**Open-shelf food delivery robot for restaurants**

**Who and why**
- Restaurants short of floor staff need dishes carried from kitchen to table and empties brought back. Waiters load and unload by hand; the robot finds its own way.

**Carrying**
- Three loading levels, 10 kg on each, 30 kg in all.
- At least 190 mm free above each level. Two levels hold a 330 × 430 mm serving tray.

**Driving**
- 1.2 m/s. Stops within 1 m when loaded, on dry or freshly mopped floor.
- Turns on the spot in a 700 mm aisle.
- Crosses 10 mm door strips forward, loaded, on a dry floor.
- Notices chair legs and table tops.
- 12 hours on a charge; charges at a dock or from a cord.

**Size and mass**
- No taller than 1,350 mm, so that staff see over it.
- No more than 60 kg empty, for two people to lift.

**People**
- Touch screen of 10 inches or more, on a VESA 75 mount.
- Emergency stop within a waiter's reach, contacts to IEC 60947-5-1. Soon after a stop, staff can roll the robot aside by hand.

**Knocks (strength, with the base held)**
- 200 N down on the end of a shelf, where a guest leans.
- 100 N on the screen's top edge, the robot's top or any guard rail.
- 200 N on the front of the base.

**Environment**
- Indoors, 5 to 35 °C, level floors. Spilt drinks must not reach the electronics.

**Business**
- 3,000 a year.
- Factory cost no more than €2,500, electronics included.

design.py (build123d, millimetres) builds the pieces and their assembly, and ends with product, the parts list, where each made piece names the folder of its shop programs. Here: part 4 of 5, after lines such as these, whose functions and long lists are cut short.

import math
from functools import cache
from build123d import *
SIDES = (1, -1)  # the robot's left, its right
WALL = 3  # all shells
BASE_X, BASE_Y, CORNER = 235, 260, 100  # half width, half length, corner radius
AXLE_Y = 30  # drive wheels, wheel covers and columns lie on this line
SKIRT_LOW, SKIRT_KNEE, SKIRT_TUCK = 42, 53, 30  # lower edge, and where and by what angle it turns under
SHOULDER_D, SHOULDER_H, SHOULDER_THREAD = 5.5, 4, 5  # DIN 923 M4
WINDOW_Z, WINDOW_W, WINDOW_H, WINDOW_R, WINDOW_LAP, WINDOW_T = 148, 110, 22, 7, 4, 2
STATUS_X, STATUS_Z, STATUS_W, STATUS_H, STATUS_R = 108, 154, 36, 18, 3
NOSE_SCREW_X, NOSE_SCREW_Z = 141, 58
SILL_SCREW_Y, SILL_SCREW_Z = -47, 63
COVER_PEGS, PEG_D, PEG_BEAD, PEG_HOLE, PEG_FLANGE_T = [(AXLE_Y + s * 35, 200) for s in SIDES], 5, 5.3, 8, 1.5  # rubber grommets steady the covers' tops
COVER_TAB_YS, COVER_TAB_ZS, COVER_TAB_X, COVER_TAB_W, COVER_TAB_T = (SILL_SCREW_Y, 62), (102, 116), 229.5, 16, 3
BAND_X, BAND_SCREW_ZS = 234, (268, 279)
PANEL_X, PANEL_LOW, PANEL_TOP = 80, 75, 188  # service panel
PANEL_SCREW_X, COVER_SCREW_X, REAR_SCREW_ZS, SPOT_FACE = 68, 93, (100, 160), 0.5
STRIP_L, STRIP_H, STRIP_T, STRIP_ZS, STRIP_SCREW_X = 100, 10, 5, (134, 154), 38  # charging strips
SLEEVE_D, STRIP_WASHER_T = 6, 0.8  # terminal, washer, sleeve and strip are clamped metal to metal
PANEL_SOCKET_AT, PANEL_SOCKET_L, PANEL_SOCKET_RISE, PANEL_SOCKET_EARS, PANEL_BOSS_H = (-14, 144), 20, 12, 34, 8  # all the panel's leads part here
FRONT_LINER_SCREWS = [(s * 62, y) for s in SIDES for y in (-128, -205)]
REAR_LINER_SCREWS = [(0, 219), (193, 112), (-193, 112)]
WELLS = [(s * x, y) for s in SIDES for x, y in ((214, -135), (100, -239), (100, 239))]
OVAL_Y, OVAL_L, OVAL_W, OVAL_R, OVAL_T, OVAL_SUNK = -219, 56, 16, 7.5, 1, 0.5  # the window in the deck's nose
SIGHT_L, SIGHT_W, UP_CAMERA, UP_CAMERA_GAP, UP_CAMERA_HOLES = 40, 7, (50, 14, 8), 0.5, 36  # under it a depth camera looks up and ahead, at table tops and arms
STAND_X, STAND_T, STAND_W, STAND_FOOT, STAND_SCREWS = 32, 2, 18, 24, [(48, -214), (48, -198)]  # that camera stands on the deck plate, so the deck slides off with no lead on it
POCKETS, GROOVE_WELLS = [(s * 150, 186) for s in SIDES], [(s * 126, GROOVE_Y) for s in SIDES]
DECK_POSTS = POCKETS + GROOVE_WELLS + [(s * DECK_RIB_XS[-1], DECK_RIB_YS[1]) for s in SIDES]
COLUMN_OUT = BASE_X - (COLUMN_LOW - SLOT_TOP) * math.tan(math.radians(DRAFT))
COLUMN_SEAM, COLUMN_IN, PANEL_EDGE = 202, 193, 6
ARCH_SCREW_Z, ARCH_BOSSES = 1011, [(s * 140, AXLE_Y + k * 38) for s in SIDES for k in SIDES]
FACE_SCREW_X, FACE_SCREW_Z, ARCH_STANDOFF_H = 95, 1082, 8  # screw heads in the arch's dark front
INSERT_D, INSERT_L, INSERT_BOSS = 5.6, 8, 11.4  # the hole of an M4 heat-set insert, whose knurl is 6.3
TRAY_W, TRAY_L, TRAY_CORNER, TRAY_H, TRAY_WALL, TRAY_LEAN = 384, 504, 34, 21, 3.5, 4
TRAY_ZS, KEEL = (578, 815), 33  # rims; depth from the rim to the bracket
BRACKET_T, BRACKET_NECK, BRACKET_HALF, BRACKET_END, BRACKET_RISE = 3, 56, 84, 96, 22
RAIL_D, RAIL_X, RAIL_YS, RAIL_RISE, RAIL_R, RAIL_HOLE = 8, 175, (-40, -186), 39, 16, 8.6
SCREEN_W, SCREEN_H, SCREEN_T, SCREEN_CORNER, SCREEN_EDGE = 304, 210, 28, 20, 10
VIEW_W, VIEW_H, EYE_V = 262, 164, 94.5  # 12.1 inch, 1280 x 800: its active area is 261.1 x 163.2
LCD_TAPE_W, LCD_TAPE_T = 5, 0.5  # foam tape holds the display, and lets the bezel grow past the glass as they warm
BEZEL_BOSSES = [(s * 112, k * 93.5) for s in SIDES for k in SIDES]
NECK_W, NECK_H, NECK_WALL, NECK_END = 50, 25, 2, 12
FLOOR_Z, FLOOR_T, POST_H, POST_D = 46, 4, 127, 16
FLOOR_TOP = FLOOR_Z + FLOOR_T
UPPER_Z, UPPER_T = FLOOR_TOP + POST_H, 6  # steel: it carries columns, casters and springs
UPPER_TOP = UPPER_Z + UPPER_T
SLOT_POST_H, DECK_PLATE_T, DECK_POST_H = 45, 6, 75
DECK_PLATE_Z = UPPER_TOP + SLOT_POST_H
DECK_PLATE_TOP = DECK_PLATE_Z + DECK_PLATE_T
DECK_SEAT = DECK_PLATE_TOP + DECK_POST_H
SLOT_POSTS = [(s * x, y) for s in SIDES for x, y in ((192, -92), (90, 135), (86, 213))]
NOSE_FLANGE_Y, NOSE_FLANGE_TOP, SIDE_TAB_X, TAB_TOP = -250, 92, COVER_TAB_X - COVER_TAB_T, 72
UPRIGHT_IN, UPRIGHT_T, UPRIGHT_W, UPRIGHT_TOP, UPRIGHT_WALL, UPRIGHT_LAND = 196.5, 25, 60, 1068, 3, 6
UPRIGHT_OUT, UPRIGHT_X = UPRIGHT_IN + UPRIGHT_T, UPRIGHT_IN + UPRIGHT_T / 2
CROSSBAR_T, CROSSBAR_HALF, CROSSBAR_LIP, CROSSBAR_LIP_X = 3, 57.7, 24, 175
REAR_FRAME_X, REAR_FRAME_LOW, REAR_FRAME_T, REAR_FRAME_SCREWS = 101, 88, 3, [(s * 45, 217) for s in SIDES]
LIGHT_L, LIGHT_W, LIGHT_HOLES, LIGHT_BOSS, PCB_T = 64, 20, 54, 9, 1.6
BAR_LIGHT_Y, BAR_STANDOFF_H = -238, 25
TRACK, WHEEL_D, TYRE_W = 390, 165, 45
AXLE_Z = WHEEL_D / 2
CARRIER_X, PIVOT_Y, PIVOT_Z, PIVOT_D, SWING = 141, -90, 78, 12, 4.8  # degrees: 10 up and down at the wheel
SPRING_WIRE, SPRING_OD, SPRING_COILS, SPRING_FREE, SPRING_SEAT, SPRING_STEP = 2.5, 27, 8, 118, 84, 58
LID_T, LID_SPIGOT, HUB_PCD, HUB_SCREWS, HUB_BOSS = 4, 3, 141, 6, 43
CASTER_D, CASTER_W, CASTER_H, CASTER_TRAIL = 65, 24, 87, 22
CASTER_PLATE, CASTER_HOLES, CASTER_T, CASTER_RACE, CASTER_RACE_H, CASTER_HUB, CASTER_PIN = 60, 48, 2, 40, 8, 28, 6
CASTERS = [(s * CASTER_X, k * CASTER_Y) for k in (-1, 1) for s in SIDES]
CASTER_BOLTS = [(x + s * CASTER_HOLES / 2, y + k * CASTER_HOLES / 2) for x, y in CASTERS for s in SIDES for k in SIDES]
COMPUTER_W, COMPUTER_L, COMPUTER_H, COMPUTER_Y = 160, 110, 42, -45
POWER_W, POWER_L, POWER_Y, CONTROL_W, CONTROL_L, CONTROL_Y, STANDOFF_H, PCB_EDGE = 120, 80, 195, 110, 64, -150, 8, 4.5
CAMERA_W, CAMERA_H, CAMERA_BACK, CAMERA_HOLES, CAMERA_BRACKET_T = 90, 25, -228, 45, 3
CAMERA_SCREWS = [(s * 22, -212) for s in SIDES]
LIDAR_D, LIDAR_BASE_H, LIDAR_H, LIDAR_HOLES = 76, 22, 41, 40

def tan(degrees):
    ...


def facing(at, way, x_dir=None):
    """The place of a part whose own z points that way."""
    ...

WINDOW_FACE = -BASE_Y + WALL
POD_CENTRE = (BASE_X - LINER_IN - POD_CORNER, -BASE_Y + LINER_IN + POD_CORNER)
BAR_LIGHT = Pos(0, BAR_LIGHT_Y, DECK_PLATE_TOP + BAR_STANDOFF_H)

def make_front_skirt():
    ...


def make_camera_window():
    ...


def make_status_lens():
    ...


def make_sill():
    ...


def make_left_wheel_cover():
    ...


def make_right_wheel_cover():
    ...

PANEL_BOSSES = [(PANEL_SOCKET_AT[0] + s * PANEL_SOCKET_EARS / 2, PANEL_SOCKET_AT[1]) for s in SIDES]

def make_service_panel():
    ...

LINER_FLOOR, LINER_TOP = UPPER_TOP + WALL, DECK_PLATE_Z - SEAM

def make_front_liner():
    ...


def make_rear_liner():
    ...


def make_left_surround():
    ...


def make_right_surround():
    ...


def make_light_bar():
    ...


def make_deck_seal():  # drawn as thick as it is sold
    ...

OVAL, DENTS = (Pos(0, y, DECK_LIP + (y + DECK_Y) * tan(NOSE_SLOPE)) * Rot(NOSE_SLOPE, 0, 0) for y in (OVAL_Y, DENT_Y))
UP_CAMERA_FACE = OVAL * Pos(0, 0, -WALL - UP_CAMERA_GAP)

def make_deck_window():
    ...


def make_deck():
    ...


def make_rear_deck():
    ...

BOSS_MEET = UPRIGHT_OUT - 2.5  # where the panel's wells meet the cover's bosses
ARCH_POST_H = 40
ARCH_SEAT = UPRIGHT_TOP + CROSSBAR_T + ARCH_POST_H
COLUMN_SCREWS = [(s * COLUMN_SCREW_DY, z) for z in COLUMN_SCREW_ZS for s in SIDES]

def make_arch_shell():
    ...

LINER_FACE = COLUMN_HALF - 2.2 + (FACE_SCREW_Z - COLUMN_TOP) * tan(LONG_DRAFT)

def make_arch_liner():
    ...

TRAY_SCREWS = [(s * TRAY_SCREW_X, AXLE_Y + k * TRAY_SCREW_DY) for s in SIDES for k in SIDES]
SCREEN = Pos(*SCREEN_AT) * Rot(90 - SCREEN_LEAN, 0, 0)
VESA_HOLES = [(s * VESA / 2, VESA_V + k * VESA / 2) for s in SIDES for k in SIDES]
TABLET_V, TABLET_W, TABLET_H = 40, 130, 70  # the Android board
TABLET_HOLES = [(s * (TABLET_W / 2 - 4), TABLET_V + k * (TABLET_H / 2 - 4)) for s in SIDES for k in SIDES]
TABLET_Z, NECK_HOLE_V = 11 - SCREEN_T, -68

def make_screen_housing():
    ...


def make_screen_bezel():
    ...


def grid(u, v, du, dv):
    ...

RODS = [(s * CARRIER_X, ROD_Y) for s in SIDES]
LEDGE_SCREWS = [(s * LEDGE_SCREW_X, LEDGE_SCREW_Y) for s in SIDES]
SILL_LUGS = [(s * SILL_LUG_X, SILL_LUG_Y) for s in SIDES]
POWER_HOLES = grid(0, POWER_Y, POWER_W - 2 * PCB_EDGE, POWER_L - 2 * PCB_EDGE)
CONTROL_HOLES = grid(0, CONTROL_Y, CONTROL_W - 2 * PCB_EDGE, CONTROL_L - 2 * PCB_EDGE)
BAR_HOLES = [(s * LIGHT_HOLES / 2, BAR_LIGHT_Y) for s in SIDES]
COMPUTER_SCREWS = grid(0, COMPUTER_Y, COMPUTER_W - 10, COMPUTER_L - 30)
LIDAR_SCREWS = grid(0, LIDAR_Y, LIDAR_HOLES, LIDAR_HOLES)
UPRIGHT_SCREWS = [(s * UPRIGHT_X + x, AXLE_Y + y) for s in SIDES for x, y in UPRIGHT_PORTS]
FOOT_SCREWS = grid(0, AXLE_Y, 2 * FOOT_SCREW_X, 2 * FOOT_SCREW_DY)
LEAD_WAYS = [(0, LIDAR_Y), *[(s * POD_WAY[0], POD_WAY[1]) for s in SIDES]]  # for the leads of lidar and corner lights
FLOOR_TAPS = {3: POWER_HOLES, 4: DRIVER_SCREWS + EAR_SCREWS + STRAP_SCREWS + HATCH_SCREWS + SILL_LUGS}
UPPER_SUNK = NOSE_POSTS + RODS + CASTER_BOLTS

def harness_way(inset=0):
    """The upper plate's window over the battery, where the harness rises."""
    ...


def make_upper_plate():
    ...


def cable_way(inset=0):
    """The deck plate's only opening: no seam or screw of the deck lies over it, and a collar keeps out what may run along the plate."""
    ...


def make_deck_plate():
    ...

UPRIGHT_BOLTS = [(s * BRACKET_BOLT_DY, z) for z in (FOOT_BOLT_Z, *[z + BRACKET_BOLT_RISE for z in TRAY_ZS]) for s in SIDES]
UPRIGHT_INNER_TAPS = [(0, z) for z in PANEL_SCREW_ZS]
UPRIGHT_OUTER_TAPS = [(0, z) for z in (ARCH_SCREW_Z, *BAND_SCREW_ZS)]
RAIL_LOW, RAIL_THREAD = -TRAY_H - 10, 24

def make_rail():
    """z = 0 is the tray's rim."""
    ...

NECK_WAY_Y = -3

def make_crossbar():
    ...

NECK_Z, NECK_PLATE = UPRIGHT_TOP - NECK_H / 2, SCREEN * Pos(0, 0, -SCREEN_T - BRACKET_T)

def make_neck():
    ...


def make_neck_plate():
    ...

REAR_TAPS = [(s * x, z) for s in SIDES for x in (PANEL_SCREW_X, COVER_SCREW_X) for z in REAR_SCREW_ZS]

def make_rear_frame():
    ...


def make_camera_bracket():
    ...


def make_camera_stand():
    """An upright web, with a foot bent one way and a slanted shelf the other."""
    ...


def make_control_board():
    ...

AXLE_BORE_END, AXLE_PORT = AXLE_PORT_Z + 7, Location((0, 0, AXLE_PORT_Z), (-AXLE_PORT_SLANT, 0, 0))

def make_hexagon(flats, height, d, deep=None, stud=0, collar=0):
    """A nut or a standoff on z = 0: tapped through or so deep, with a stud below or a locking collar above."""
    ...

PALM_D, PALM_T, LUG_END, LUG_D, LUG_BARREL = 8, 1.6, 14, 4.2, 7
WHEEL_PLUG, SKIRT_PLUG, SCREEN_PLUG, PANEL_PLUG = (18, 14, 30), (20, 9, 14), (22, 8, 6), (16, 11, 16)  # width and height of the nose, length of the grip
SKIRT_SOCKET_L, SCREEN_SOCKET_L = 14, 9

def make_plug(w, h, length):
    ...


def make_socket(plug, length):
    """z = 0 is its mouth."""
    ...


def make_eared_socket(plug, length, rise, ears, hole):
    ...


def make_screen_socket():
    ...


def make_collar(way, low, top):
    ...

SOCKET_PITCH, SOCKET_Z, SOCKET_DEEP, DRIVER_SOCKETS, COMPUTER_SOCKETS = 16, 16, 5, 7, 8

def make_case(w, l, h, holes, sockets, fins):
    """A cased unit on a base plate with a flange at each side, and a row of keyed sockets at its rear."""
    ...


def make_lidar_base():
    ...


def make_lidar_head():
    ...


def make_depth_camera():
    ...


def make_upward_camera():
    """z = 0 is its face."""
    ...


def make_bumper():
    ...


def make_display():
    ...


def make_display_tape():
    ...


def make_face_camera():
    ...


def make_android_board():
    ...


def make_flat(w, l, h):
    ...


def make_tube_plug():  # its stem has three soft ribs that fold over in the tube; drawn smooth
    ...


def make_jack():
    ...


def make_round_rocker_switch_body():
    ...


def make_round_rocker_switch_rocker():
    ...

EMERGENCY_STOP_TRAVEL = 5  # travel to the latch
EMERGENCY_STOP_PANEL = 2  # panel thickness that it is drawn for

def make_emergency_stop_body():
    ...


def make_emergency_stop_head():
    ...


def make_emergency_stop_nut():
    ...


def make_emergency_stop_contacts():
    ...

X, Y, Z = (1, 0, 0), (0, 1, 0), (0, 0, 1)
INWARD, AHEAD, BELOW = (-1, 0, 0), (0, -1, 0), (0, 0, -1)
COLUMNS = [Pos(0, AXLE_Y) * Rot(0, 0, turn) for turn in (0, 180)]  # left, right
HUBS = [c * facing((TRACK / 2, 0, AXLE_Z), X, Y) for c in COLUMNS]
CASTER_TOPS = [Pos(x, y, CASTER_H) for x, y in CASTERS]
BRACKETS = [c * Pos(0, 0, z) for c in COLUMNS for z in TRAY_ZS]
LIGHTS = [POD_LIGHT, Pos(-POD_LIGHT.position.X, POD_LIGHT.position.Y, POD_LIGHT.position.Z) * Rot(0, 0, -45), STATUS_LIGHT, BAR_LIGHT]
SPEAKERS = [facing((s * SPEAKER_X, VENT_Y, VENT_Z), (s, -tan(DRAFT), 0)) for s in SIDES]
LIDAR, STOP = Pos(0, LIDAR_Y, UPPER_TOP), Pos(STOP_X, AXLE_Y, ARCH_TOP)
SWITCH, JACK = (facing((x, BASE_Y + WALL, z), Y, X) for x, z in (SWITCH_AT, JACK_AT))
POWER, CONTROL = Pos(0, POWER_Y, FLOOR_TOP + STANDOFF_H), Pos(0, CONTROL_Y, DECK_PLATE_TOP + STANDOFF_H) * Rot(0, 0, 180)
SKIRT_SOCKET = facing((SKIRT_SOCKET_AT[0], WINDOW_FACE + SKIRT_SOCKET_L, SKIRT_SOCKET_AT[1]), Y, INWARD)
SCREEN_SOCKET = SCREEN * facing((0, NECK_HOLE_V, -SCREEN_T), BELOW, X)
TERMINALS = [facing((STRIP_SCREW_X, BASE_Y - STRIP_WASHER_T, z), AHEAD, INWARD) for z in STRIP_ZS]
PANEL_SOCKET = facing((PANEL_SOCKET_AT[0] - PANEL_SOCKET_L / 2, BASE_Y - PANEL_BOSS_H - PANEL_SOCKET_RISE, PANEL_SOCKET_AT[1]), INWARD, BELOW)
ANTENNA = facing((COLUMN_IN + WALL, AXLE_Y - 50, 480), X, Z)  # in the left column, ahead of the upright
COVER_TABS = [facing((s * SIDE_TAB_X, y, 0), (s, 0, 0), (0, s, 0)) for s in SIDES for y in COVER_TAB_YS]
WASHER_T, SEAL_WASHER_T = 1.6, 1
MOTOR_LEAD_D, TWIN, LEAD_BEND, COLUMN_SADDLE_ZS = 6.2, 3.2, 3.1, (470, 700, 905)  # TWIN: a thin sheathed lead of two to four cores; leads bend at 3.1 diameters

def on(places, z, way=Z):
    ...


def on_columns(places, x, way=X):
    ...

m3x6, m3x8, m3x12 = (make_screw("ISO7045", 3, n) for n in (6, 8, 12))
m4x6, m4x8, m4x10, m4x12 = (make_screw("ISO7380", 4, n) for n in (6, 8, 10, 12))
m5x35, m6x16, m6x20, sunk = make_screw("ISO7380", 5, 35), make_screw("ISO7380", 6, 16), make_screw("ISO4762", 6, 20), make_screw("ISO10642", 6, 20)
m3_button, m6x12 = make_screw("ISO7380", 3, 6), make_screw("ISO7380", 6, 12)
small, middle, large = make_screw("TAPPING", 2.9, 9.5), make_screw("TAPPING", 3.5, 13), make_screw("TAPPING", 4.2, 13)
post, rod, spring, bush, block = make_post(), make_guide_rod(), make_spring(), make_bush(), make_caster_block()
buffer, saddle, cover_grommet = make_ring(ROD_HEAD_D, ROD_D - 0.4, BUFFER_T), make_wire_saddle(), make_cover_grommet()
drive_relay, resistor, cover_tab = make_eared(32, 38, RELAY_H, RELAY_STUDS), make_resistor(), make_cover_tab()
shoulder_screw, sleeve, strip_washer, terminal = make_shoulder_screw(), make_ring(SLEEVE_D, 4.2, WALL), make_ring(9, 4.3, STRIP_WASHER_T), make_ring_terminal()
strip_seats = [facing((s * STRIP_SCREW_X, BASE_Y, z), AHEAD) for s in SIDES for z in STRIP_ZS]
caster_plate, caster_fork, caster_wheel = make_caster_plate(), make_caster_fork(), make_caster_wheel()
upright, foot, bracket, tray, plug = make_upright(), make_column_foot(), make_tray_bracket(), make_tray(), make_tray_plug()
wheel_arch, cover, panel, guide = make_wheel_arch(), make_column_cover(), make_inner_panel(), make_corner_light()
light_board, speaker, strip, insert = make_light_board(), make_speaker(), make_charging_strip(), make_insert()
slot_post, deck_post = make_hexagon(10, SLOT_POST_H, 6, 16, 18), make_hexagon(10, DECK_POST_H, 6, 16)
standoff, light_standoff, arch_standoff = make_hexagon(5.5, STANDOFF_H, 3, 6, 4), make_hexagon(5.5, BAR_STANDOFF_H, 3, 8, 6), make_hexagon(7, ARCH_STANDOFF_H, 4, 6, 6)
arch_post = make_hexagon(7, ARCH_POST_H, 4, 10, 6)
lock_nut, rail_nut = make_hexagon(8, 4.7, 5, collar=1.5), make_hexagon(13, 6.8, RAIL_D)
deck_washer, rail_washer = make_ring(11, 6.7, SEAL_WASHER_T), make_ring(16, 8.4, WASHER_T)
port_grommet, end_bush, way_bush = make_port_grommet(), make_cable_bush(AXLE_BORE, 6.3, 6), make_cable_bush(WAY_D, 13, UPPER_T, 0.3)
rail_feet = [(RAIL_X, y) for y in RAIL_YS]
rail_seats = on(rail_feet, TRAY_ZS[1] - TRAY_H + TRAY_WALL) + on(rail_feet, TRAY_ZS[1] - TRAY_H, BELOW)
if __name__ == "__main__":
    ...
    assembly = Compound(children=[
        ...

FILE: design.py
        CONTROL * make_control_board(),  # Control board-1
        *[p * m3x6 for p in on(POWER_HOLES, POWER.position.Z + PCB_T) + on(CONTROL_HOLES, CONTROL.position.Z + PCB_T) + on(BAR_HOLES, BAR_LIGHT.position.Z + PCB_T)],  # Board screw
        Pos() * make_upper_plate(),  # Upper plate-1
        Pos() * make_collar(harness_way, UPPER_Z, UPPER_TOP),  # Harness collar-1
        *[p * way_bush for p in on(LEAD_WAYS, UPPER_Z, BELOW) + on([(0, NECK_WAY_Y)], UPRIGHT_TOP)],  # Lead grommet
        *[p * sunk for p in on(UPPER_SUNK, UPPER_TOP) + on(UPRIGHT_SCREWS, UPPER_Z, BELOW)],  # Plate screw
        *[p * block for p in CASTER_TOPS],  # Caster block
        *[p * caster_plate for p in CASTER_TOPS],  # Caster plate
        *[p * caster_fork for p in CASTER_TOPS],  # Caster fork
        *[p * caster_wheel for p in CASTER_TOPS],  # Caster wheel
        *[p * m6x16 for p in on(CASTER_BOLTS, CASTER_H - CASTER_T, BELOW)],  # Caster screw
        LIDAR * make_lidar_base(),  # Lidar base-1
        LIDAR * make_lidar_head(),  # Lidar head-1
        *[p * m3x12 for p in on(LIDAR_SCREWS, UPPER_Z, BELOW)],  # Lidar screw
        Pos() * make_camera_bracket(),  # Camera bracket-1
        Pos() * make_depth_camera(),  # Depth camera-1
        *[facing((s * CAMERA_HOLES / 2, CAMERA_BACK + CAMERA_BRACKET_T, WINDOW_Z), Y) * m3x8 for s in SIDES],  # Camera screw
        Pos() * make_rear_frame(),  # Rear frame-1
        *[p * m4x8 for p in on(CAMERA_SCREWS, UPPER_Z - CAMERA_BRACKET_T, BELOW) + on(REAR_FRAME_SCREWS, UPPER_Z - REAR_FRAME_T, BELOW)],  # Hanger screw
        *[c * Pos(UPRIGHT_X, 0) * upright for c in COLUMNS],  # Upright
        *[p * slot_post for p in on(SLOT_POSTS, UPPER_TOP)],  # Slot post
        Pos() * make_front_liner(),  # Front liner-1
        Pos() * make_rear_liner(),  # Rear liner-1
        *[p * m4x8 for p in on(FRONT_LINER_SCREWS + REAR_LINER_SCREWS, LINER_FLOOR)],  # Liner screw
        *[Pos(s * POD_CENTRE[0], POD_CENTRE[1]) * Rot(0, 0, 45 * s - 45) * guide for s in SIDES],  # Corner light
        *[p * light_board for p in LIGHTS],  # Light board
        *[p * facing((s * LIGHT_HOLES / 2, 0, 0), BELOW) * small for p in LIGHTS[:3] for s in SIDES],  # Light screw
        *[p * light_standoff for p in on(BAR_HOLES, DECK_PLATE_TOP)],  # Light standoff
        Pos() * make_deck_plate(),  # Deck plate-1
        Pos() * make_collar(cable_way, DECK_PLATE_Z, DECK_PLATE_TOP),  # Way collar-1
        *[p * deck_post for p in on(DECK_POSTS, DECK_PLATE_TOP)],  # Deck post
        *[p * m6x16 for p in on(DECK_POSTS, DECK_PLATE_Z, BELOW) + on(SLOT_POSTS, DECK_PLATE_TOP)],  # Deck plate screw
        Pos(0, COMPUTER_Y, DECK_PLATE_TOP) * make_case(COMPUTER_W, COMPUTER_L, COMPUTER_H, [(x, y - COMPUTER_Y) for x, y in COMPUTER_SCREWS], COMPUTER_SOCKETS, 14),  # Computer-1
        *[p * m4x8 for p in on(COMPUTER_SCREWS, DECK_PLATE_TOP + 2)],  # Computer screw
        *[c * foot for c in COLUMNS],  # Column foot
        *[p * m4x8 for p in on(FOOT_SCREWS, DECK_PLATE_TOP + BRACKET_T)],  # Foot screw
        *[p * m5x35 for p in on_columns(UPRIGHT_BOLTS, UPRIGHT_IN - BRACKET_T, INWARD)],  # Upright bolt
        *[p * lock_nut for p in on_columns(UPRIGHT_BOLTS, UPRIGHT_OUT)],  # Lock nut
        Pos() * make_front_skirt(),  # Front skirt-1
        Pos() * make_bumper(),  # Bumper edge-1
        facing((0, WINDOW_FACE, WINDOW_Z), AHEAD, X) * make_camera_window(),  # Camera window-1
        facing((STATUS_X, WINDOW_FACE, STATUS_Z), AHEAD, X) * make_status_lens(),  # Status lens-1
        *[p * speaker for p in SPEAKERS],  # Speaker
        *[facing((s * NOSE_SCREW_X, NOSE_FLANGE_Y - WALL, NOSE_SCREW_Z), AHEAD) * m4x8 for s in SIDES],  # Nose screw
        *[p * shoulder_screw for p in on(LEDGE_SCREWS, UPPER_TOP)],  # Ledge screw
        SKIRT_SOCKET * make_socket(SKIRT_PLUG, SKIRT_SOCKET_L),  # Skirt socket-1
        SKIRT_SOCKET * make_plug(*SKIRT_PLUG),  # Skirt plug-1
        Pos() * make_sill(),  # Sill-1
        *[facing((s * (COVER_TAB_X + WALL), SILL_SCREW_Y, SILL_SCREW_Z), (s, 0, 0)) * m4x10 for s in SIDES],  # Sill screw
        *[p * m4x8 for p in on(SILL_LUGS, SKIRT_LOW, BELOW)],  # Lug screw
        Pos() * make_left_wheel_cover(),  # Left wheel cover-1
        Pos() * make_right_wheel_cover(),  # Right wheel cover-1
        *[p * cover_tab for p in COVER_TABS],  # Cover tab
        *[p * facing((0, z, 0), BELOW) * middle for p in COVER_TABS for z in COVER_TAB_ZS],  # Tab screw
        *[c * wheel_arch for c in COLUMNS],  # Wheel arch
        *[p * cover_grommet for p in on_columns([(y - AXLE_Y, z) for y, z in COVER_PEGS], BAND_X)],  # Cover grommet
        *[p * m4x10 for p in on_columns(UPRIGHT_OUTER_TAPS[1:], UPRIGHT_OUT + WALL)],  # Wheel arch screw
        Pos() * make_service_panel(),  # Service panel-1
        *[facing((x, BASE_Y + WALL - (SPOT_FACE if abs(x) > PANEL_X else 0), z), Y) * m3_button for x, z in REAR_TAPS],  # Rear screw
        *[facing((0, BASE_Y + WALL, z), Y, X) * strip for z in STRIP_ZS],  # Charging strip
        *[p * Pos(0, 0, -WALL) * sleeve for p in strip_seats],  # Strip sleeve
        *[p * strip_washer for p in strip_seats],  # Strip washer
        *[p * terminal for p in TERMINALS],  # Ring terminal
        *[p * Pos(0, 0, PALM_T) * m4x10 for p in TERMINALS],  # Terminal screw
        *[p * Pos(0, 0, STRIP_WASHER_T) * m4x8 for p in strip_seats[2:]],  # Strip screw
        SWITCH * make_round_rocker_switch_body(),  # Main switch-1
        SWITCH * make_round_rocker_switch_rocker(),  # Main switch rocker-1
        JACK * make_jack(),  # Charging socket-1
        JACK * Pos(0, 0, -WALL - 4) * make_hexagon(13, 4, 8),  # Socket nut-1
        PANEL_SOCKET * make_eared_socket(PANEL_PLUG, PANEL_SOCKET_L, PANEL_SOCKET_RISE, PANEL_SOCKET_EARS, 3.2),  # Panel socket-1
        PANEL_SOCKET * make_plug(*PANEL_PLUG),  # Panel plug-1
        *[facing((x, BASE_Y - PANEL_BOSS_H - 2, z), AHEAD) * small for x, z in PANEL_BOSSES],  # Socket screw
        Pos() * make_left_surround(),  # Left surround-1
        Pos() * make_right_surround(),  # Right surround-1
        Pos() * make_light_bar(),  # Light bar-1
        *[p * m4x8 for p in on(WELLS, DECK_PLATE_TOP + WALL)],  # Surround screw
        Pos() * make_deck(),  # Deck-1
        Pos() * make_rear_deck(),  # Rear deck-1
        Pos() * make_deck_seal(),  # Deck seal-1
        OVAL * Pos(0, 0, -OVAL_SUNK) * make_deck_window(),  # Deck window-1
        Pos() * make_camera_stand(),  # Camera stand-1
        *[p * m4x8 for p in on(STAND_SCREWS, DECK_PLATE_TOP + STAND_T)],  # Stand screw
        UP_CAMERA_FACE * make_upward_camera(),  # Upward camera-1
        *[UP_CAMERA_FACE * facing((s * UP_CAMERA_HOLES / 2, 0, -UP_CAMERA[2] - STAND_T), BELOW) * m3x6 for s in SIDES],  # Shelf screw
        ANTENNA * make_flat(50, 20, 1.5),  # Antenna-1
        *[p * deck_washer for p in on(POCKETS + GROOVE_WELLS, DECK_SEAT + WALL)],  # Deck washer
        *[p * m6x12 for p in on(POCKETS + GROOVE_WELLS, DECK_SEAT + WALL + SEAL_WASHER_T)],  # Deck screw
        *[c * panel for c in COLUMNS],  # Inner panel
        *[p * m4x10 for p in on_columns(UPRIGHT_INNER_TAPS, COLUMN_IN, INWARD)],  # Panel screw
        *[p * bracket for p in BRACKETS],  # Tray bracket
        *[c * cover for c in COLUMNS],  # Column cover
        *[p * middle for p in on_columns(COLUMN_SCREWS, BOSS_MEET - WALL, INWARD)],  # Column screw
        COLUMNS[0] * make_arch_liner(),  # Arch liner-1
        Pos() * make_crossbar(),  # Crossbar-1
        Pos() * make_neck(),  # Neck-1
        NECK_PLATE * make_neck_plate(),  # Neck plate-1
        facing((0, NECK_END, NECK_Z), Y, X) * make_tube_plug(),  # Neck plug-1
        *[p * m6x16 for p in on(UPRIGHT_SCREWS, UPRIGHT_TOP + CROSSBAR_T)],  # Crossbar screw
        *[p * arch_standoff for p in on_columns(UPRIGHT_OUTER_TAPS[:1], UPRIGHT_OUT) + [facing((s * FACE_SCREW_X, AXLE_Y - CROSSBAR_HALF, FACE_SCREW_Z), AHEAD) for s in SIDES]],  # Arch standoff
        *[facing((s * FACE_SCREW_X, AXLE_Y - LINER_FACE, FACE_SCREW_Z), AHEAD) * m4x8 for s in SIDES],  # Arch face screw
        COLUMNS[0] * make_arch_shell(),  # Arch shell-1
        *[p * m4x8 for p in on_columns(UPRIGHT_OUTER_TAPS[:1], COLUMN_OUT - 0.1)],  # Arch side screw
        *[p * m4x12 for p in on(ARCH_BOSSES, UPRIGHT_TOP - WALL, BELOW)],  # Arch screw
        *[p * arch_post for p in on(ARCH_BOSSES, ARCH_SEAT, BELOW)],  # Arch post
        STOP * make_emergency_stop_body(),  # Stop button body-1
        STOP * make_emergency_stop_head(),  # Stop button head-1
        STOP * Pos(0, 0, EMERGENCY_STOP_PANEL - WALL) * make_emergency_stop_nut(),  # Stop button nut-1
        STOP * make_emergency_stop_contacts(),  # Stop button contacts-1
        SCREEN * make_screen_housing(),  # Screen housing-1
        SCREEN_SOCKET * make_screen_socket(),  # Screen socket-1
        SCREEN_SOCKET * make_plug(*SCREEN_PLUG),  # Screen plug-1
        *[p * insert for p in [SCREEN * q for q in on(VESA_HOLES, -SCREEN_T, BELOW)] + on(ARCH_BOSSES, ARCH_SEAT, BELOW)],  # Insert
        SCREEN * Pos(0, TABLET_V, TABLET_Z) * make_android_board(),  # Android board-1
        *[SCREEN * p * small for p in on(TABLET_HOLES, TABLET_Z + PCB_T)],  # Android screw
        SCREEN * make_screen_bezel(),  # Screen bezel-1

        SCREEN * make_display_tape(),  # Display tape-1
        SCREEN * Pos(0, 0, -LCD_TAPE_T) * make_display(),  # Display-1
        SCREEN * Pos(0, EYE_V) * make_face_camera(),  # Face camera-1
        *[SCREEN * p * small for p in on(BEZEL_BOSSES, -14 - WALL, BELOW)],  # Bezel screw
        *[NECK_PLATE * p * m4x10 for p in on(VESA_HOLES, 0, BELOW)],  # Screen screw
        *[Pos(0, 0, z) * tray for z in TRAY_ZS],  # Tray
        *[p * large for z in TRAY_ZS for p in on(TRAY_SCREWS, z - KEEL - BRACKET_T, BELOW)],  # Tray screw
        *[p * plug for p in on(rail_feet, TRAY_ZS[0] - TRAY_H + TRAY_WALL)],  # Tray plug
        Pos(RAIL_X, 0, TRAY_ZS[1]) * make_rail(),  # Rail-1
        *[p * rail_washer for p in rail_seats],  # Rail washer
        *[p * Pos(0, 0, WASHER_T) * rail_nut for p in rail_seats],  # Rail nut
    ])

    # ------------------------------------------------------------ Product

    def named(piece, *numbers):
        return [f"{piece}-{n}" for n in numbers]

    def span(piece, first, last):
        return named(piece, *range(first, last + 1))

    def share(piece, count, k):
        """The copies of the left (k = 0) or right (k = 1) side."""
        return span(piece, k * count + 1, (k + 1) * count)

    def made(material, finish, *names, **more):
        return {n: {"folder": n.lower().replace(" ", "_"), "material": material, "finish": finish, **more} for n in names}

    def standard(size, *names, **more):
        return {n: {"bought": size, **more} for n in names}

    def unit(name, material, finish, grams, **more):
        return {"bought": name, "material": material, "finish": finish, "grams": grams, **more}

    def thread(d, start, end, male=False, pitch=None):
        return {"male": male, "d": d, "pitch": pitch or {3: 0.5, 4: 0.7, 5: 0.8, 6: 1, 8: 1.25}[d], "from": list(start), "to": list(end)}

    def tapped(holes, z0, z1):
        return [thread(d, (x, y, z0), (x, y, z1)) for d, places in holes.items() for x, y in places]

    def both_ends(places, low, high, deep):
        return tapped({6: places}, low, low + deep) + tapped({6: places}, high, high - deep)

    def put(copies, way=Z, travel=40):
        return {"put": [copies] if isinstance(copies, str) else copies, "from": list(way), "travel": travel}

    def group(name, first, *steps):
        return {"group": name, "steps": [{"put": [first]}, *steps]}

    def at(place, *point):
        return tuple((place * Pos(*point)).position)

    def lead(d, colour, *corners, moving=("frame", 0)):
        """A cable in straight runs, bent round each corner; the first few corners ride on a moving body, given as (body, how many)."""
        line = [Vector(*p) for p in corners]
        runs = [(b - a).normalized() for a, b in zip(line, line[1:])]
        points = [(0, line[0], runs[0])]
        for k, (p, a, b) in enumerate(zip(line[1:], runs, runs[1:]), 1):
            reach = LEAD_BEND * d * tan(a.get_angle(b) / 2)
            points += [(k, p - a * reach, a), (k, p + b * reach, b)] if reach > 1 else [(k, p, (a + b).normalized())]
        points.append((len(runs), line[-1], runs[-1]))
        return {"d": d, "finish": f"{colour} plastic", "through": [[moving[0] if k < moving[1] else "frame", [round(v, 1) for v in p], [round(v, 2) for v in way]] for k, p, way in points]}

    WHITE, SLATE, DARK, BLACK, BLUE = "#eceef2 plastic", "#3b4152 plastic", "#272a33 plastic", "#1b1b1d plastic", "#2a7bff plastic"
    SIDE_NAMES, CASTER_NAMES = ("left", "right"), ("front left", "front right", "rear left", "rear right")
    MOTOR = "frameless outer-rotor brushless hub motor 126 x 24, 24 V 150 W, 5 N m rated, 12 N m peak, N35SH magnets in a steel ring, Hall sensors"
    CASTER = "swivel castor, top plate 60 x 60, 65 x 24 polyurethane, 40 kg"
    ENCODER, SCANNER = "magnetic encoder ring and reader 47, 4096 steps, 5 V", "2D lidar 76 x 41 with brushless scan motor, 25 m, 5 V 2.5 W, USB"
    BUTTON, ROCKER = "emergency stop button 22 mm, 40 mm head, twist release, 2 NC", "round rocker switch, hole 23, on-off, 16 A 250 V"
    # Machine screws, studs and the rail's nuts have a nylon locking patch, as liquid locker would crack the shells; named plain
    pieces = {
        **made("ABS", SLATE, "Front skirt", "Sill", "Wheel arch", "Service panel"),
        **made("ABS", WHITE, "Left wheel cover", "Right wheel cover"),
        **made("ABS", BLACK, "Front liner", "Rear liner"),
        **made("ABS", DARK, "Deck", "Rear deck"),
        **made("PC-ABS", WHITE, "Left surround", "Right surround", "Column cover", "Arch shell", "Screen housing"),
        **made("PC-ABS", BLACK, "Inner panel", "Arch liner", "Tray", "Screen bezel"),
        **made("PC", BLUE, "Corner light", "Light bar", "Status lens"),
        **made("PC", "#0c0c10 plastic", "Camera window"),
        **made("PC", SLATE, "Deck window"),  # clear to the camera's infrared
        **made("mild steel S235", "black paint", "Floor plate", threads=tapped(FLOOR_TAPS, FLOOR_TOP, FLOOR_Z)
               + [thread(4, (s * NOSE_SCREW_X, NOSE_FLANGE_Y, NOSE_SCREW_Z), (s * NOSE_SCREW_X, NOSE_FLANGE_Y + FLOOR_T, NOSE_SCREW_Z)) for s in SIDES]
               + [thread(4, (s * SIDE_TAB_X, SILL_SCREW_Y, SILL_SCREW_Z), (s * (SIDE_TAB_X - FLOOR_T), SILL_SCREW_Y, SILL_SCREW_Z)) for s in SIDES]),
        **made("mild steel S235", "black paint", "Upper plate", "Battery hatch", "Crossbar", "Neck", "Neck plate", "Rail"),
        **made("structural steel S700MC", "black paint", "Tray bracket"),
        **made("mild steel S235", "zinc steel", "Column foot", "Rear frame", "Camera bracket", "Camera stand", "Cover tab", "Battery strap", "Axle cap"),
        **made("aluminium 5052-H32", "black anodised aluminium", "Deck plate"),
        **made("aluminium 6061-T6", "aluminium", "Post", "Carrier"),
        **made("aluminium 6063-T6", "aluminium", "Upright", "Pivot block"),
        **made("aluminium 6063-T6", "black anodised aluminium", "Caster block"),
        **made("aluminium A380", "black paint", "Hub drum", "Hub cover"),
        **made("free-cutting steel 11SMnPb30", "zinc steel", "Guide rod"),
        **made("steel C45", "blackened steel", "Axle"),
        **made("spring steel", "blackened steel", "Spring"),
        **made("rubber NR", "black rubber", "Tyre"),
        **made("foam", "dark grey foam", "Battery pad"),
        **made("brass C260", "nickel", "Charging strip"),
        **made("FR4", "green", "Power board", "Control board", "Light board"),
        **standard("ISO7380 M6x16", "Floor screw", "Caster screw", "Deck plate screw", "Crossbar screw"),
        **standard("ISO7380 M6x12", "Deck screw", finish="blackened steel"),
        **standard("ISO7380 M4x8", "Hatch screw", "Hanger screw", "Relay screw", "Computer screw", "Stand screw", "Foot screw", "Strip screw", "Surround screw", "Arch side screw", "Arch face screw"),
        **standard("ISO7380 M4x10", "Terminal screw"),
        **standard("ISO7380 M4x8", "Liner screw", "Nose screw", "Lug screw", finish="blackened steel"),
        **standard("ISO7380 M4x6", "Strap screw", "Unit screw"),
        **standard("ISO7380 M3x6", "Rear screw", "Resistor screw"),
        **standard("ISO7089 M4", "Strip washer"),
        **standard("ISO2338 4x8", "Dowel"),
        **standard("ISO2338 12x50", "Pivot pin"),
        **standard("ISO7089 M8", "Rail washer", finish="blackened steel"),
        **standard("ISO7380 M4x10", "Screen screw", "Hub screw", "Panel screw", "Wheel arch screw", "Sill screw", finish="blackened steel"),
        **standard("ISO7380 M4x12", "Arch screw", finish="blackened steel"),
        **standard("ISO7380 M5x35", "Upright bolt", finish="blackened steel"),
        **standard("ISO4762 M6x20", "Cap screw"),
        **standard("ISO10642 M6x20", "Plate screw"),
        **standard("ISO7045 M3x6", "Board screw", "Shelf screw"),
        **standard("ISO7045 M3x8", "Camera screw"),
        **standard("ISO7045 M3x12", "Lidar screw"),
        **standard("TAPPING 2.9x9.5", "Light screw", "Android screw", "Bezel screw", "Socket screw"),
        **standard("TAPPING 3.5x13", "Column screw", "Tab screw", finish="blackened steel"),
        **standard("TAPPING 4.2x13", "Tray screw", finish="blackened steel"),
        **standard("ISO7040 M5", "Lock nut"),
        **standard("ISO4032 M8", "Rail nut", finish="blackened steel"),
        **standard("ISO4035 M8x1", "Socket nut"),
        **standard("BEARING 6003", "Bearing inner ring", "Bearing outer ring"),
        **standard("JACK 5.5x2.1", "Charging socket"),
        "Slot post": unit("hexagon standoff M6 x 45, male-female, 10 across flats, steel", "steel", "blackened steel", 30, threads=[thread(6, (0, 0, 0), (0, 0, -18), True), thread(6, (0, 0, SLOT_POST_H), (0, 0, SLOT_POST_H - 16))]),
        "Deck post": unit("hexagon standoff M6 x 75, female-female, 10 across flats, steel", "steel", "zinc steel", 44, threads=both_ends([(0, 0)], 0, DECK_POST_H, 16)),
        "Board standoff": unit("hexagon standoff M3 x 8, male-female, 5.5 across flats, brass", "brass", "brass", 1.6, threads=[thread(3, (0, 0, 0), (0, 0, -4), True), thread(3, (0, 0, STANDOFF_H), (0, 0, 2))]),
        "Light standoff": unit("hexagon standoff M3 x 25, male-female, 5.5 across flats, brass", "brass", "brass", 5, threads=[thread(3, (0, 0, 0), (0, 0, -6), True), thread(3, (0, 0, BAR_STANDOFF_H), (0, 0, BAR_STANDOFF_H - 8))]),
        "Arch standoff": unit("hexagon standoff M4 x 8, male-female, 7 across flats, brass", "brass", "brass", 2.8, threads=[thread(4, (0, 0, 0), (0, 0, -6), True), thread(4, (0, 0, 8), (0, 0, 2))]),
        "Arch post": unit("hexagon standoff M4 x 40, male-female, 7 across flats, brass", "brass", "brass", 14, threads=[thread(4, (0, 0, 0), (0, 0, -6), True), thread(4, (0, 0, ARCH_POST_H), (0, 0, ARCH_POST_H - 10))]),
        "Insert": unit("heat-set brass insert M4 x 8, knurl 6.3, for a 5.6 hole", "brass", "brass", 1, threads=[thread(4, (0, 0, 0), (0, 0, -INSERT_L))]),
        "Ledge screw": unit("shoulder screw DIN 923 M4, shoulder 5.5 x 4", "steel", "blackened steel", 2.2, threads=[thread(4, (0, 0, 0), (0, 0, -SHOULDER_THREAD), True)]),
        "Deck washer": unit("bonded seal M6, 6.7 x 11 x 1, nitrile", "zinc steel", "blackened steel", 0.34),
        "Strip sleeve": unit("round spacer 6 x 4.2 x 3, brass", "brass", "brass", 0.4),
        "Ring terminal": unit("bare ring terminal 2.5 mm2, M4", "copper, tinned", "tin", 1.2),
        "Axle shim": unit("precision shim ring 17 x 22 x 1, in steps of 0.05", "spring steel", "bright steel", 1.2),
        "Bush": unit("flanged plain bush 12 x 14 x 15, flange 20, plastic", "filled pa6 with solid lubricant", "dark grey plastic", 1.2),
        "Stator": unit(MOTOR, "electrical steel", "steel", 1050),
        "Winding": unit(MOTOR, "copper", "copper", 390),
        "Magnet ring": unit(MOTOR, "steel", "nickel", 335),
        "Encoder reader": unit(ENCODER, "pa6", "green plastic", 6),
        "Encoder ring": unit(ENCODER, "bonded ferrite", "black", 5),
        "Caster plate": unit(CASTER, "zinc steel", "blackened steel", 86),
        "Caster fork": unit(CASTER, "zinc steel", "blackened steel", 115),
        "Caster wheel": unit(CASTER, "polyurethane", "#2a2220 rubber", 70),
        "Battery": unit("LiFePO4 battery pack 25.6 V 20 Ah 512 Wh, 20 A, 30 A peak, with protection board (BMS), thermistor, charge port and CAN", "pvc", "#1f62c9 plastic", 5400),
        "Servo driver": unit("two-channel hub servo driver 24 V, 15 A and 30 A peak a channel, CAN with terminator, 5 V quick-stop input", "aluminium", "black anodised aluminium", 450),
        "Fuse holder": unit("two-way fuse holder with blade fuses 30 A and 7.5 A, 32 V", "pa6", "black plastic", 40),
        "Charge guard": unit("dual ideal diode module 10 A 40 V, two inputs, each with a resettable fuse 7.5 A", "pa6", "black plastic", 36),
        "Drive relay": unit("changeover power relay 40 A, coil 24 V 1.8 W", "pa6", "black plastic", 70),
        "Brake resistor": unit("wirewound resistor 0.82 ohm 25 W in an aluminium case", "aluminium", "brass", 14),
        "Precharge resistor": unit("wirewound resistor 22 ohm 25 W in an aluminium case", "aluminium", "brass", 14),
        "Brake relay": unit("solid-state DC relay 40 A 60 V, 57.5 x 44.5 x 23, input 3 to 32 V 10 mA", "pa6", "black plastic", 90),
        "Wheel socket": unit("keyed motor socket with screw ears, 3 contacts 20 A and 9 signal contacts", "pa6", "black plastic", 16),
        "Wheel plug": unit("keyed motor plug, 3 contacts 20 A and 9 signal contacts", "pa6", "black plastic", 14),
        "Skirt socket": unit("keyed self-adhesive socket, 8 contacts 3 A", "pa6", "white plastic", 4),
        "Skirt plug": unit("keyed plug, 8 contacts 3 A", "pa6", "white plastic", 4),
        "Panel socket": unit("keyed socket with screw ears, 6 contacts 9 A", "pa6", "black plastic", 8),
        "Panel plug": unit("keyed plug, 6 contacts 9 A", "pa6", "black plastic", 6),
        "Screen socket": unit("keyed flanged socket, 2 contacts 5 A and 8 data contacts", "pa6", "black plastic", 4),
        "Screen plug": unit("keyed low plug, 2 contacts 5 A and 8 data contacts", "pa6", "black plastic", 3),
        "Computer": unit("fanless navigation computer 12 V 10 W, Linux, Wi-Fi, USB, Ethernet, audio amplifier", "aluminium", "aluminium", 750),
        "Lidar base": unit(SCANNER, "abs", "black plastic", 120, threads=tapped({3: grid(0, 0, LIDAR_HOLES, LIDAR_HOLES)}, 0, 8)),
        "Lidar head": unit(SCANNER, "abs", "black plastic", 70),
        "Depth camera": unit("stereo depth camera 90 x 25 x 25, 5 V 2 W, USB", "aluminium", "dark grey paint", 75, threads=[thread(3, (s * CAMERA_HOLES / 2, CAMERA_BACK, WINDOW_Z), (s * CAMERA_HOLES / 2, CAMERA_BACK - 6, WINDOW_Z)) for s in SIDES]),
        "Upward camera": unit("time-of-flight depth camera module 50 x 14 x 8, 80 x 60 degrees, USB 5 V 1 W", "abs", "black plastic", 10,
                              threads=tapped({3: [(s * UP_CAMERA_HOLES / 2, 0) for s in SIDES]}, -UP_CAMERA[2], 5 - UP_CAMERA[2])),
        "Speaker": unit("loudspeaker 50 x 14, 8 ohm, 2 W", "steel", "black", 35),
        "Bumper edge": unit("pressure-sensitive safety edge 14 x 3.5, self-adhesive, 8.2 kohm, two leads", "rubber EPDM", "#121214 rubber", 30),
        "Antenna": unit("adhesive Wi-Fi antenna 2.4 GHz, 50 x 20", "FR4", "black", 3),
        "Display": unit("touch LCD module 12.1 inch 1280 x 800, 12 V 5 W", "glass", "#1565d8 plastic", 480),
        "Display tape": unit("double-sided acrylic foam tape 5 x 0.5", "foam", "black foam", 1.6),
        "Face camera": unit("camera module 30 x 9, USB 5 V 0.5 W", "FR4", "#30343c plastic", 3),
        "Android board": unit("Android single-board computer 130 x 70, 12 V 4 W", "FR4", "green", 90),
        "Main switch": unit(ROCKER, "pa6", "black plastic", 6),
        "Main switch rocker": unit(ROCKER, "pc", "black plastic", 2.5),
        "Stop button body": unit(BUTTON, "pa6", "yellow plastic", 14, threads=[thread(22, (0, 0, -13), (0, 0, -0.5), True, 1.5)]),
        "Stop button head": unit(BUTTON, "pa6", "red plastic", 14),
        "Stop button nut": unit(BUTTON, "pa6", "grey plastic", 4, threads=[thread(22, (0, 0, -8), (0, 0, -2), pitch=1.5)]),
        "Stop button contacts": unit(BUTTON, "pa6", "grey plastic", 28),
        "Buffer": unit("rubber buffer ring 9.6 x 20 x 12, 60 Shore A", "rubber NBR", "black rubber", 3.5),
        "Deck seal": unit("self-adhesive closed-cell EPDM sponge tape 6 x 4", "foam", "black foam", 2),
        "Way collar": unit("self-adhesive EPDM edge trim 7 x 12", "rubber EPDM", "black rubber", 35),
        "Harness collar": unit("self-adhesive EPDM edge trim 7 x 12", "rubber EPDM", "black rubber", 50),
        "Axle grommet": unit("push-in rubber grommet for a 9 mm hole, 6 mm cable", "rubber NBR", "black rubber", 0.3),
        "Port grommet": unit("silicone sleeving 7.2 x 0.4", "silicone", "black rubber", 0.1),
        "Lead grommet": unit("push-in rubber grommet for an 18 mm hole, bore 13", "rubber NBR", "black rubber", 1),
        "Cover grommet": unit("rubber mounting grommet for an 8 mm hole, panel 3, bore 4.8", "rubber NBR", "black rubber", 0.4),
        "Wire saddle": unit("self-adhesive wire saddle 24 x 30", "pa6", "white plastic", 1.6),
        "Tray plug": unit("hole plug 8.5 mm, flat head 12, panel 3.5", "pa6", BLACK, 0.5),
        "Neck plug": unit("tube plug 50 x 25, wall 2", "LDPE", BLACK, 6),
    }
    pieces["Rail"]["threads"] = [thread(RAIL_D, (0, y, RAIL_LOW), (0, y, RAIL_LOW + RAIL_THREAD), True) for y in RAIL_YS]

    bodies, joints, stops, springs, joins = {"frame": []}, [], [], [], []
    for k, (side, s) in enumerate(zip(SIDE_NAMES, SIDES)):
        one = lambda piece: f"{piece}-{k + 1}"
        arm, wheel, hub = f"{side} carrier", f"{side} wheel", (s * TRACK / 2, AXLE_Y, AXLE_Z)
        bushes, inner, outer = share("Bush", 2, k), share("Bearing inner ring", 2, k), share("Bearing outer ring", 2, k)
        bodies[arm] = [*map(one, ("Carrier", "Axle cap", "Axle", "Axle shim", "Axle grommet", "Port grommet", "Stator", "Winding", "Encoder reader")), *share("Cap screw", 2, k), *bushes, *inner]
        bodies[wheel] = [*map(one, ("Hub drum", "Hub cover", "Tyre", "Magnet ring", "Encoder ring")), *share("Hub screw", HUB_SCREWS, k), *outer]
        joints += [{"name": f"{side} suspension", "type": "hinge", "on": "frame", "moves": arm, "at": [s * CARRIER_X, PIVOT_Y, PIVOT_Z], "axis": X, "range": [-SWING, SWING]},  # below 0 only over a dip in the floor
                   {"name": f"{side} drive", "type": "hinge", "on": arm, "moves": wheel, "at": hub, "axis": X}]
        stops += [{"joint": f"{side} suspension", "at": SWING, "between": [one("Carrier"), f"Buffer-{k + 3}"]},
                  {"joint": f"{side} suspension", "at": -SWING, "between": [one("Carrier"), one("Buffer")]}]
        springs += [{"copy": one("Spring"), "from": [arm, [*RODS[k], SPRING_SEAT]], "to": ["frame", [*RODS[k], UPPER_Z]]}]
        joins += [[bush, one("Carrier"), "press"] for bush in bushes] + [[one(piece), one("Axle"), "press"] for piece in ("Stator", "Axle grommet", "Port grommet")]
        joins += [[pin, one("Pivot block"), "press"] for pin in (one("Pivot pin"), *share("Dowel", 2, k))] + [[pin, one("Upright"), "press"] for pin in share("Dowel", 4, k + 1)]
        joins += [[outer[0], one("Hub cover"), "press"], [outer[1], one("Hub drum"), "press"], [one("Magnet ring"), one("Hub drum"), "glue"], [one("Tyre"), one("Hub drum"), "glue"],
                  [one("Encoder ring"), one("Hub cover"), "glue"], [one("Encoder reader"), one("Stator"), "glue"], [one("Corner light"), "Front liner-1", "glue"],
                  [one("Speaker"), "Front skirt-1", "glue"], [one("Tray plug"), "Tray-1", "snap"]]
        for grommet in share("Cover grommet", 2, k):
            joins += [[grommet, one("Wheel arch"), "snap"], [f"{side.capitalize()} wheel cover-1", grommet, "press"]]
    for k, (name, (x, y)) in enumerate(zip(CASTER_NAMES, CASTERS)):
        bodies[f"{name} fork"], bodies[f"{name} caster"] = [f"Caster fork-{k + 1}"], [f"Caster wheel-{k + 1}"]
        joints += [{"name": f"{name} swivel", "type": "hinge", "on": "frame", "moves": f"{name} fork", "at": [x, y, CASTER_H], "axis": Z},
                   {"name": f"{name} roll", "type": "hinge", "on": f"{name} fork", "moves": f"{name} caster", "at": [x, y + CASTER_TRAIL, CASTER_D / 2], "axis": X}]
    bodies.update({"lidar head": ["Lidar head-1"], "stop head": ["Stop button head-1"], "rocker": ["Main switch rocker-1"]})
    joints += [{"name": "lidar scan", "type": "hinge", "on": "frame", "moves": "lidar head", "at": at(LIDAR, 0, 0, LIDAR_BASE_H), "axis": Z},
               {"name": "stop", "type": "slide", "on": "frame", "moves": "stop head", "at": at(STOP, 0, 0, 20), "axis": BELOW, "range": [0, EMERGENCY_STOP_TRAVEL], "holds_by": ["Stop button head-1", "Stop button body-1"]},
               {"name": "main switch", "type": "hinge", "on": "frame", "moves": "rocker", "at": at(SWITCH, 0, 0, 0), "axis": INWARD, "range": [0, 20], "holds_by": ["Main switch rocker-1", "Main switch-1"]}]
    joins += [[f"Buffer-{n + 1}", f"Guide rod-{n % 2 + 1}", "press"] for n in range(4)]
    joins += [[f"{name} plug-{n}", f"{name} socket-{n}", "press"] for name, n in (("Wheel", 1), ("Wheel", 2), ("Skirt", 1), ("Screen", 1), ("Panel", 1))]
    joins += [[f"Insert-{n + 1}", "Screen housing-1" if n < 4 else "Arch shell-1", "press"] for n in range(8)]  # melted in with a hot tip
    joins += [[f"Wire saddle-{n}", "Upright-1", "glue"] for n in range(1, 4)] + [[f"Lead grommet-{n}", "Upper plate-1" if n < 4 else "Neck-1", "press"] for n in range(1, 5)]
    joins += [[copy, "Front skirt-1", "glue"] for copy in ("Bumper edge-1", "Camera window-1", "Status lens-1", "Skirt socket-1")]
    joins += [[copy, "Deck-1", "glue"] for copy in ("Deck seal-1", "Deck window-1")] + [["Antenna-1", "Inner panel-1", "glue"], ["Harness collar-1", "Upper plate-1", "glue"]]
    joins += [["Light bar-1", "Left surround-1", "glue"], ["Way collar-1", "Deck plate-1", "glue"], ["Screen socket-1", "Screen housing-1", "glue"], ["Face camera-1", "Screen bezel-1", "glue"],
              ["Display tape-1", "Screen bezel-1", "glue"], ["Display-1", "Display tape-1", "glue"],
              ["Battery pad-1", "Battery strap-1", "glue"], ["Main switch-1", "Service panel-1", "snap"], ["Neck plug-1", "Neck-1", "press"],
              ["Neck-1", "Crossbar-1", "weld"], ["Neck plate-1", "Neck-1", "weld"]]  # MIG fillets

    def drive_steps(k):
        one, out, back = lambda piece: f"{piece}-{k + 1}", (SIDES[k], 0, 0), (-SIDES[k], 0, 0)
        bearing = lambda n: [f"Bearing inner ring-{2 * k + n}", f"Bearing outer ring-{2 * k + n}"]
        side = SIDE_NAMES[k]
        return [group(f"{side} axle", one("Axle"), put(one("Axle grommet"), back), put(one("Port grommet"), tuple((HUBS[k] * AXLE_PORT).z_axis.direction), 20),
                      put([one("Stator"), one("Winding")], out, 50), put(one("Encoder reader"), back, 70), put(one("Axle shim"), back, 60)),
                group(f"{side} hub cover", one("Hub cover"), put(bearing(1), out, 20), put(one("Encoder ring"), out, 20)),
                group(f"{side} hub", one("Hub drum"), put(one("Tyre"), out, 60), put(bearing(2), back, 60), put(one("Magnet ring"), back, 60), put(f"@{side} axle", back, 70),
                      put(f"@{side} hub cover", back, 60), put(share("Hub screw", HUB_SCREWS, k), back, 20)),
                group(f"{side} bushes", one("Carrier"), put(f"Bush-{2 * k + 1}", X, 20), put(f"Bush-{2 * k + 2}", INWARD, 20)),
                group(f"{side} carrier", one("Pivot block"), put(share("Dowel", 2, k), BELOW, 10), put(f"@{side} bushes"), put(one("Pivot pin"), X, 60)),
                group(f"{side} rod", one("Guide rod"), put(f"Buffer-{k + 3}", BELOW, 70))]

    def light_steps(n, way):
        return [put(f"Light board-{n}", way, 40), put(share("Light screw", 2, n - 1), way, 15)]

    def each_side(piece, count, way, travel=40, start=0):
        return [put(span(piece, start + k * count + 1, start + (k + 1) * count), (s * way, 0, 0), travel) for k, s in enumerate(SIDES)]

    FACE, SKY = tuple(SCREEN.z_axis.direction), tuple(OVAL.z_axis.direction)
    BEHIND = tuple(-v for v in FACE)
    order = [
        *drive_steps(0), *drive_steps(1),
        {"put": ["Floor plate-1"]}, put(span("Post", 1, 8)), put(span("Buffer", 1, 2)), put("@left carrier"), put("@right carrier"),
        put("@left rod", Z, 80), put("@right rod", Z, 80), put(span("Floor screw", 1, 14), BELOW, 20), put(span("Spring", 1, 2), Z, 100),
        group("strap", "Battery strap-1", put("Battery pad-1", BELOW, 130)), put("@strap", Z, 140), put(span("Strap screw", 1, 4)),
        put(["Servo driver-1", "Fuse holder-1", "Charge guard-1", *span("Drive relay", 1, 2), *span("Wheel socket", 1, 2)], Z, 140), put(span("Unit screw", 1, 16)),
        put(span("Board standoff", 1, 4)), put("Power board-1", Z, 140), put(span("Board screw", 1, 4)),
        group("depth camera", "Camera bracket-1", put("Depth camera-1", AHEAD), put(span("Camera screw", 1, 2), Y, 10)),
        group("upper plate", "Upper plate-1", put("Harness collar-1"), put(span("Lead grommet", 1, 3), BELOW), put(span("Caster block", 1, 4), BELOW), put(span("Plate screw", 5, 20)),
              *[put([f"Caster {part}-{n}" for part in ("plate", "fork", "wheel")], BELOW) for n in range(1, 5)], put(span("Caster screw", 1, 16), BELOW, 18),
              put(["Lidar base-1", "Lidar head-1"]), put(span("Lidar screw", 1, 4), BELOW), put("@depth camera", BELOW), put("Rear frame-1", BELOW), put(span("Hanger screw", 1, 4), BELOW),
              put(["Brake resistor-1", "Precharge resistor-1", "Brake relay-1"]), put(span("Resistor screw", 1, 4) + span("Relay screw", 1, 2)), put(span("Ledge screw", 1, 2)),
              put(span("Upright", 1, 2)), put(span("Plate screw", 21, 28), BELOW)),
        put("@upper plate", Z, 200), put(span("Plate screw", 1, 4)), put(span("Slot post", 1, 6)),
        group("front liner", "Front liner-1", *light_steps(1, BELOW), *light_steps(2, BELOW), put(span("Corner light", 1, 2))),
        put("@front liner", Z, 60), put("Rear liner-1", Z, 60), put(span("Liner screw", 1, 7)),
        group("front skirt", "Front skirt-1", put("Bumper edge-1", AHEAD), put(["Camera window-1", "Status lens-1"], Y), *light_steps(3, Y), *each_side("Speaker", 1, -1),
              put("Skirt socket-1", Y), put("Skirt plug-1", Y, 10)),  # the plug's leads have a loop, for the skirt's way in
        put("@front skirt", AHEAD, 220), put(span("Nose screw", 1, 2), AHEAD),
        group("upward camera", "Camera stand-1", put("Upward camera-1", SKY), put(span("Shelf screw", 1, 2), tuple(-v for v in SKY), 10)),
        group("deck plate", "Deck plate-1", put("Way collar-1"), put(span("Deck post", 1, 6)), put(span("Deck plate screw", 1, 6), BELOW), put("Computer-1"), put(span("Computer screw", 1, 4)),
              put(span("Board standoff", 5, 8)), put(span("Light standoff", 1, 2)), put(["Control board-1", "Light board-4"]), put(span("Board screw", 5, 10)), put("@upward camera"), put(span("Stand screw", 1, 2))),
        put("@deck plate", Z, 900), put(span("Deck plate screw", 7, 12)), put(span("Column foot", 1, 2)), put(span("Foot screw", 1, 4)),
        *[put(named("Upright bolt", 6 * k + 1, 6 * k + 2), (-s, 0, 0)) for k, s in enumerate(SIDES)], *[put(named("Lock nut", 6 * k + 1, 6 * k + 2), (s, 0, 0)) for k, s in enumerate(SIDES)],
        *[group(f"{side} wheel arch", f"Wheel arch-{k + 1}", put(share("Cover grommet", 2, k), (s, 0, 0))) for k, (side, s) in enumerate(zip(SIDE_NAMES, SIDES))],
        put("@left wheel arch", X), put("@right wheel arch", INWARD), *each_side("Wheel arch screw", 2, 1),
        *[group(f"{side} cover", f"{side.capitalize()} wheel cover-1", put(share("Cover tab", 2, k), (-s, 0, 0)), put(share("Tab screw", 4, k), (-s, 0, 0), 15)) for k, (side, s) in enumerate(zip(SIDE_NAMES, SIDES))],
        put("@left cover", X, 180), put("@right cover", INWARD, 180), put(named("Rear screw", 3, 4, 7, 8), Y),
        put("Sill-1", BELOW, 90), *each_side("Sill screw", 1, 1), put(span("Lug screw", 1, 2), BELOW, 12),
        group("service panel", "Service panel-1", put(span("Charging strip", 1, 2), Y), put(span("Strip sleeve", 1, 4), AHEAD), put(span("Strip washer", 1, 4), AHEAD),
              put(span("Ring terminal", 1, 2), AHEAD), put(span("Terminal screw", 1, 2) + span("Strip screw", 1, 2), AHEAD), put(["Main switch-1", "Main switch rocker-1"], Y),
              put("Charging socket-1", Y), put("Socket nut-1", AHEAD), put("Panel socket-1", AHEAD), put(span("Socket screw", 1, 2), AHEAD),
              put("Panel plug-1", INWARD, 10)),  # the plug's leads have a loop, so that it is plugged in with the panel 150 out
        group("left panel", "Inner panel-1", put("Antenna-1", X)),
        put(span("Wire saddle", 1, 3), Y), *each_side("Dowel", 4, -1, 10, 4), put("@left panel", INWARD), put("Inner panel-2", X), *each_side("Panel screw", 2, -1), *each_side("Tray bracket", 2, -1),
        *[put(span("Upright bolt", 6 * k + 3, 6 * k + 6), (-s, 0, 0)) for k, s in enumerate(SIDES)], *[put(span("Lock nut", 6 * k + 3, 6 * k + 6), (s, 0, 0)) for k, s in enumerate(SIDES)],
        *each_side("Column cover", 1, 1), *each_side("Column screw", 8, -1), put("Arch liner-1", Z, 100),
        group("crossbar", "Crossbar-1", put("Neck-1", BELOW), put("Neck plate-1", FACE), put("Neck plug-1", Y), put("Lead grommet-4"), put(span("Arch standoff", 3, 4), AHEAD)),
        put("@crossbar", Z, 100), put(span("Crossbar screw", 1, 8)), put(span("Arch face screw", 1, 2), AHEAD), *each_side("Arch standoff", 1, 1),
        group("arch", "Arch shell-1", put(span("Insert", 5, 8), BELOW), put(span("Arch post", 1, 4), BELOW), put(["Stop button body-1", "Stop button head-1"]), put("Stop button nut-1", BELOW), put("Stop button contacts-1", BELOW)),
        put("@arch", Z, 140), *each_side("Arch side screw", 1, 1), put(span("Arch screw", 1, 4), BELOW),
        group("bezel", "Screen bezel-1", put("Display tape-1", BEHIND), put(["Display-1", "Face camera-1"], BEHIND)),
        group("screen", "Screen housing-1", put(span("Insert", 1, 4), BEHIND), put("Screen socket-1", FACE), put("Android board-1", FACE), put(span("Android screw", 1, 4), FACE), put("@bezel", FACE),
              put(span("Bezel screw", 1, 4), BEHIND), put("Screen plug-1", BEHIND, 10)),  # the plug draws out of the neck on the slack in the arch
        put("@screen", FACE), put(span("Screen screw", 1, 4), BEHIND, 130),
        group("lower tray", "Tray-1", put(span("Tray plug", 1, 2))),
        group("rail", "Rail-1", put(named("Rail nut", 1, 2), BELOW), put(named("Rail washer", 1, 2), BELOW)),
        group("upper tray", "Tray-2", put("@rail"), put(named("Rail washer", 3, 4), BELOW), put(named("Rail nut", 3, 4), BELOW)),
        put("@lower tray", AHEAD, 450), put("@upper tray", AHEAD, 450), put(span("Tray screw", 1, 8), BELOW),
        # What is changed in service goes in last, and comes out of the finished robot the same way
        put("@left hub", BELOW, 130), put("@right hub", BELOW, 130), put(span("Axle cap", 1, 2), BELOW), put(span("Cap screw", 1, 4), BELOW),
        *[{"put": [f"Wheel plug-{k + 1}"], "path": [[0, 28, 0], [s * 10, 0, 0], [0, 0, -40]]} for k, s in enumerate(SIDES)],
        put("Battery-1", BELOW, 130), put("Battery hatch-1", BELOW, 25), put(span("Hatch screw", 1, 4), BELOW, 12),
        put("@service panel", Y, 150), put(named("Rear screw", 1, 2, 5, 6), Y),
        group("left surround", "Left surround-1", put("Light bar-1", INWARD, 100)), put("@left surround", X, 290), put("Right surround-1", INWARD, 250), put(span("Surround screw", 1, 6), Z, 90),
        group("deck", "Deck-1", put("Deck seal-1", Y), put("Deck window-1", SKY)),
        put("@deck", AHEAD, 440), put("Rear deck-1", Y, 180), put(span("Deck washer", 1, 4)), put(span("Deck screw", 1, 4)),
    ]
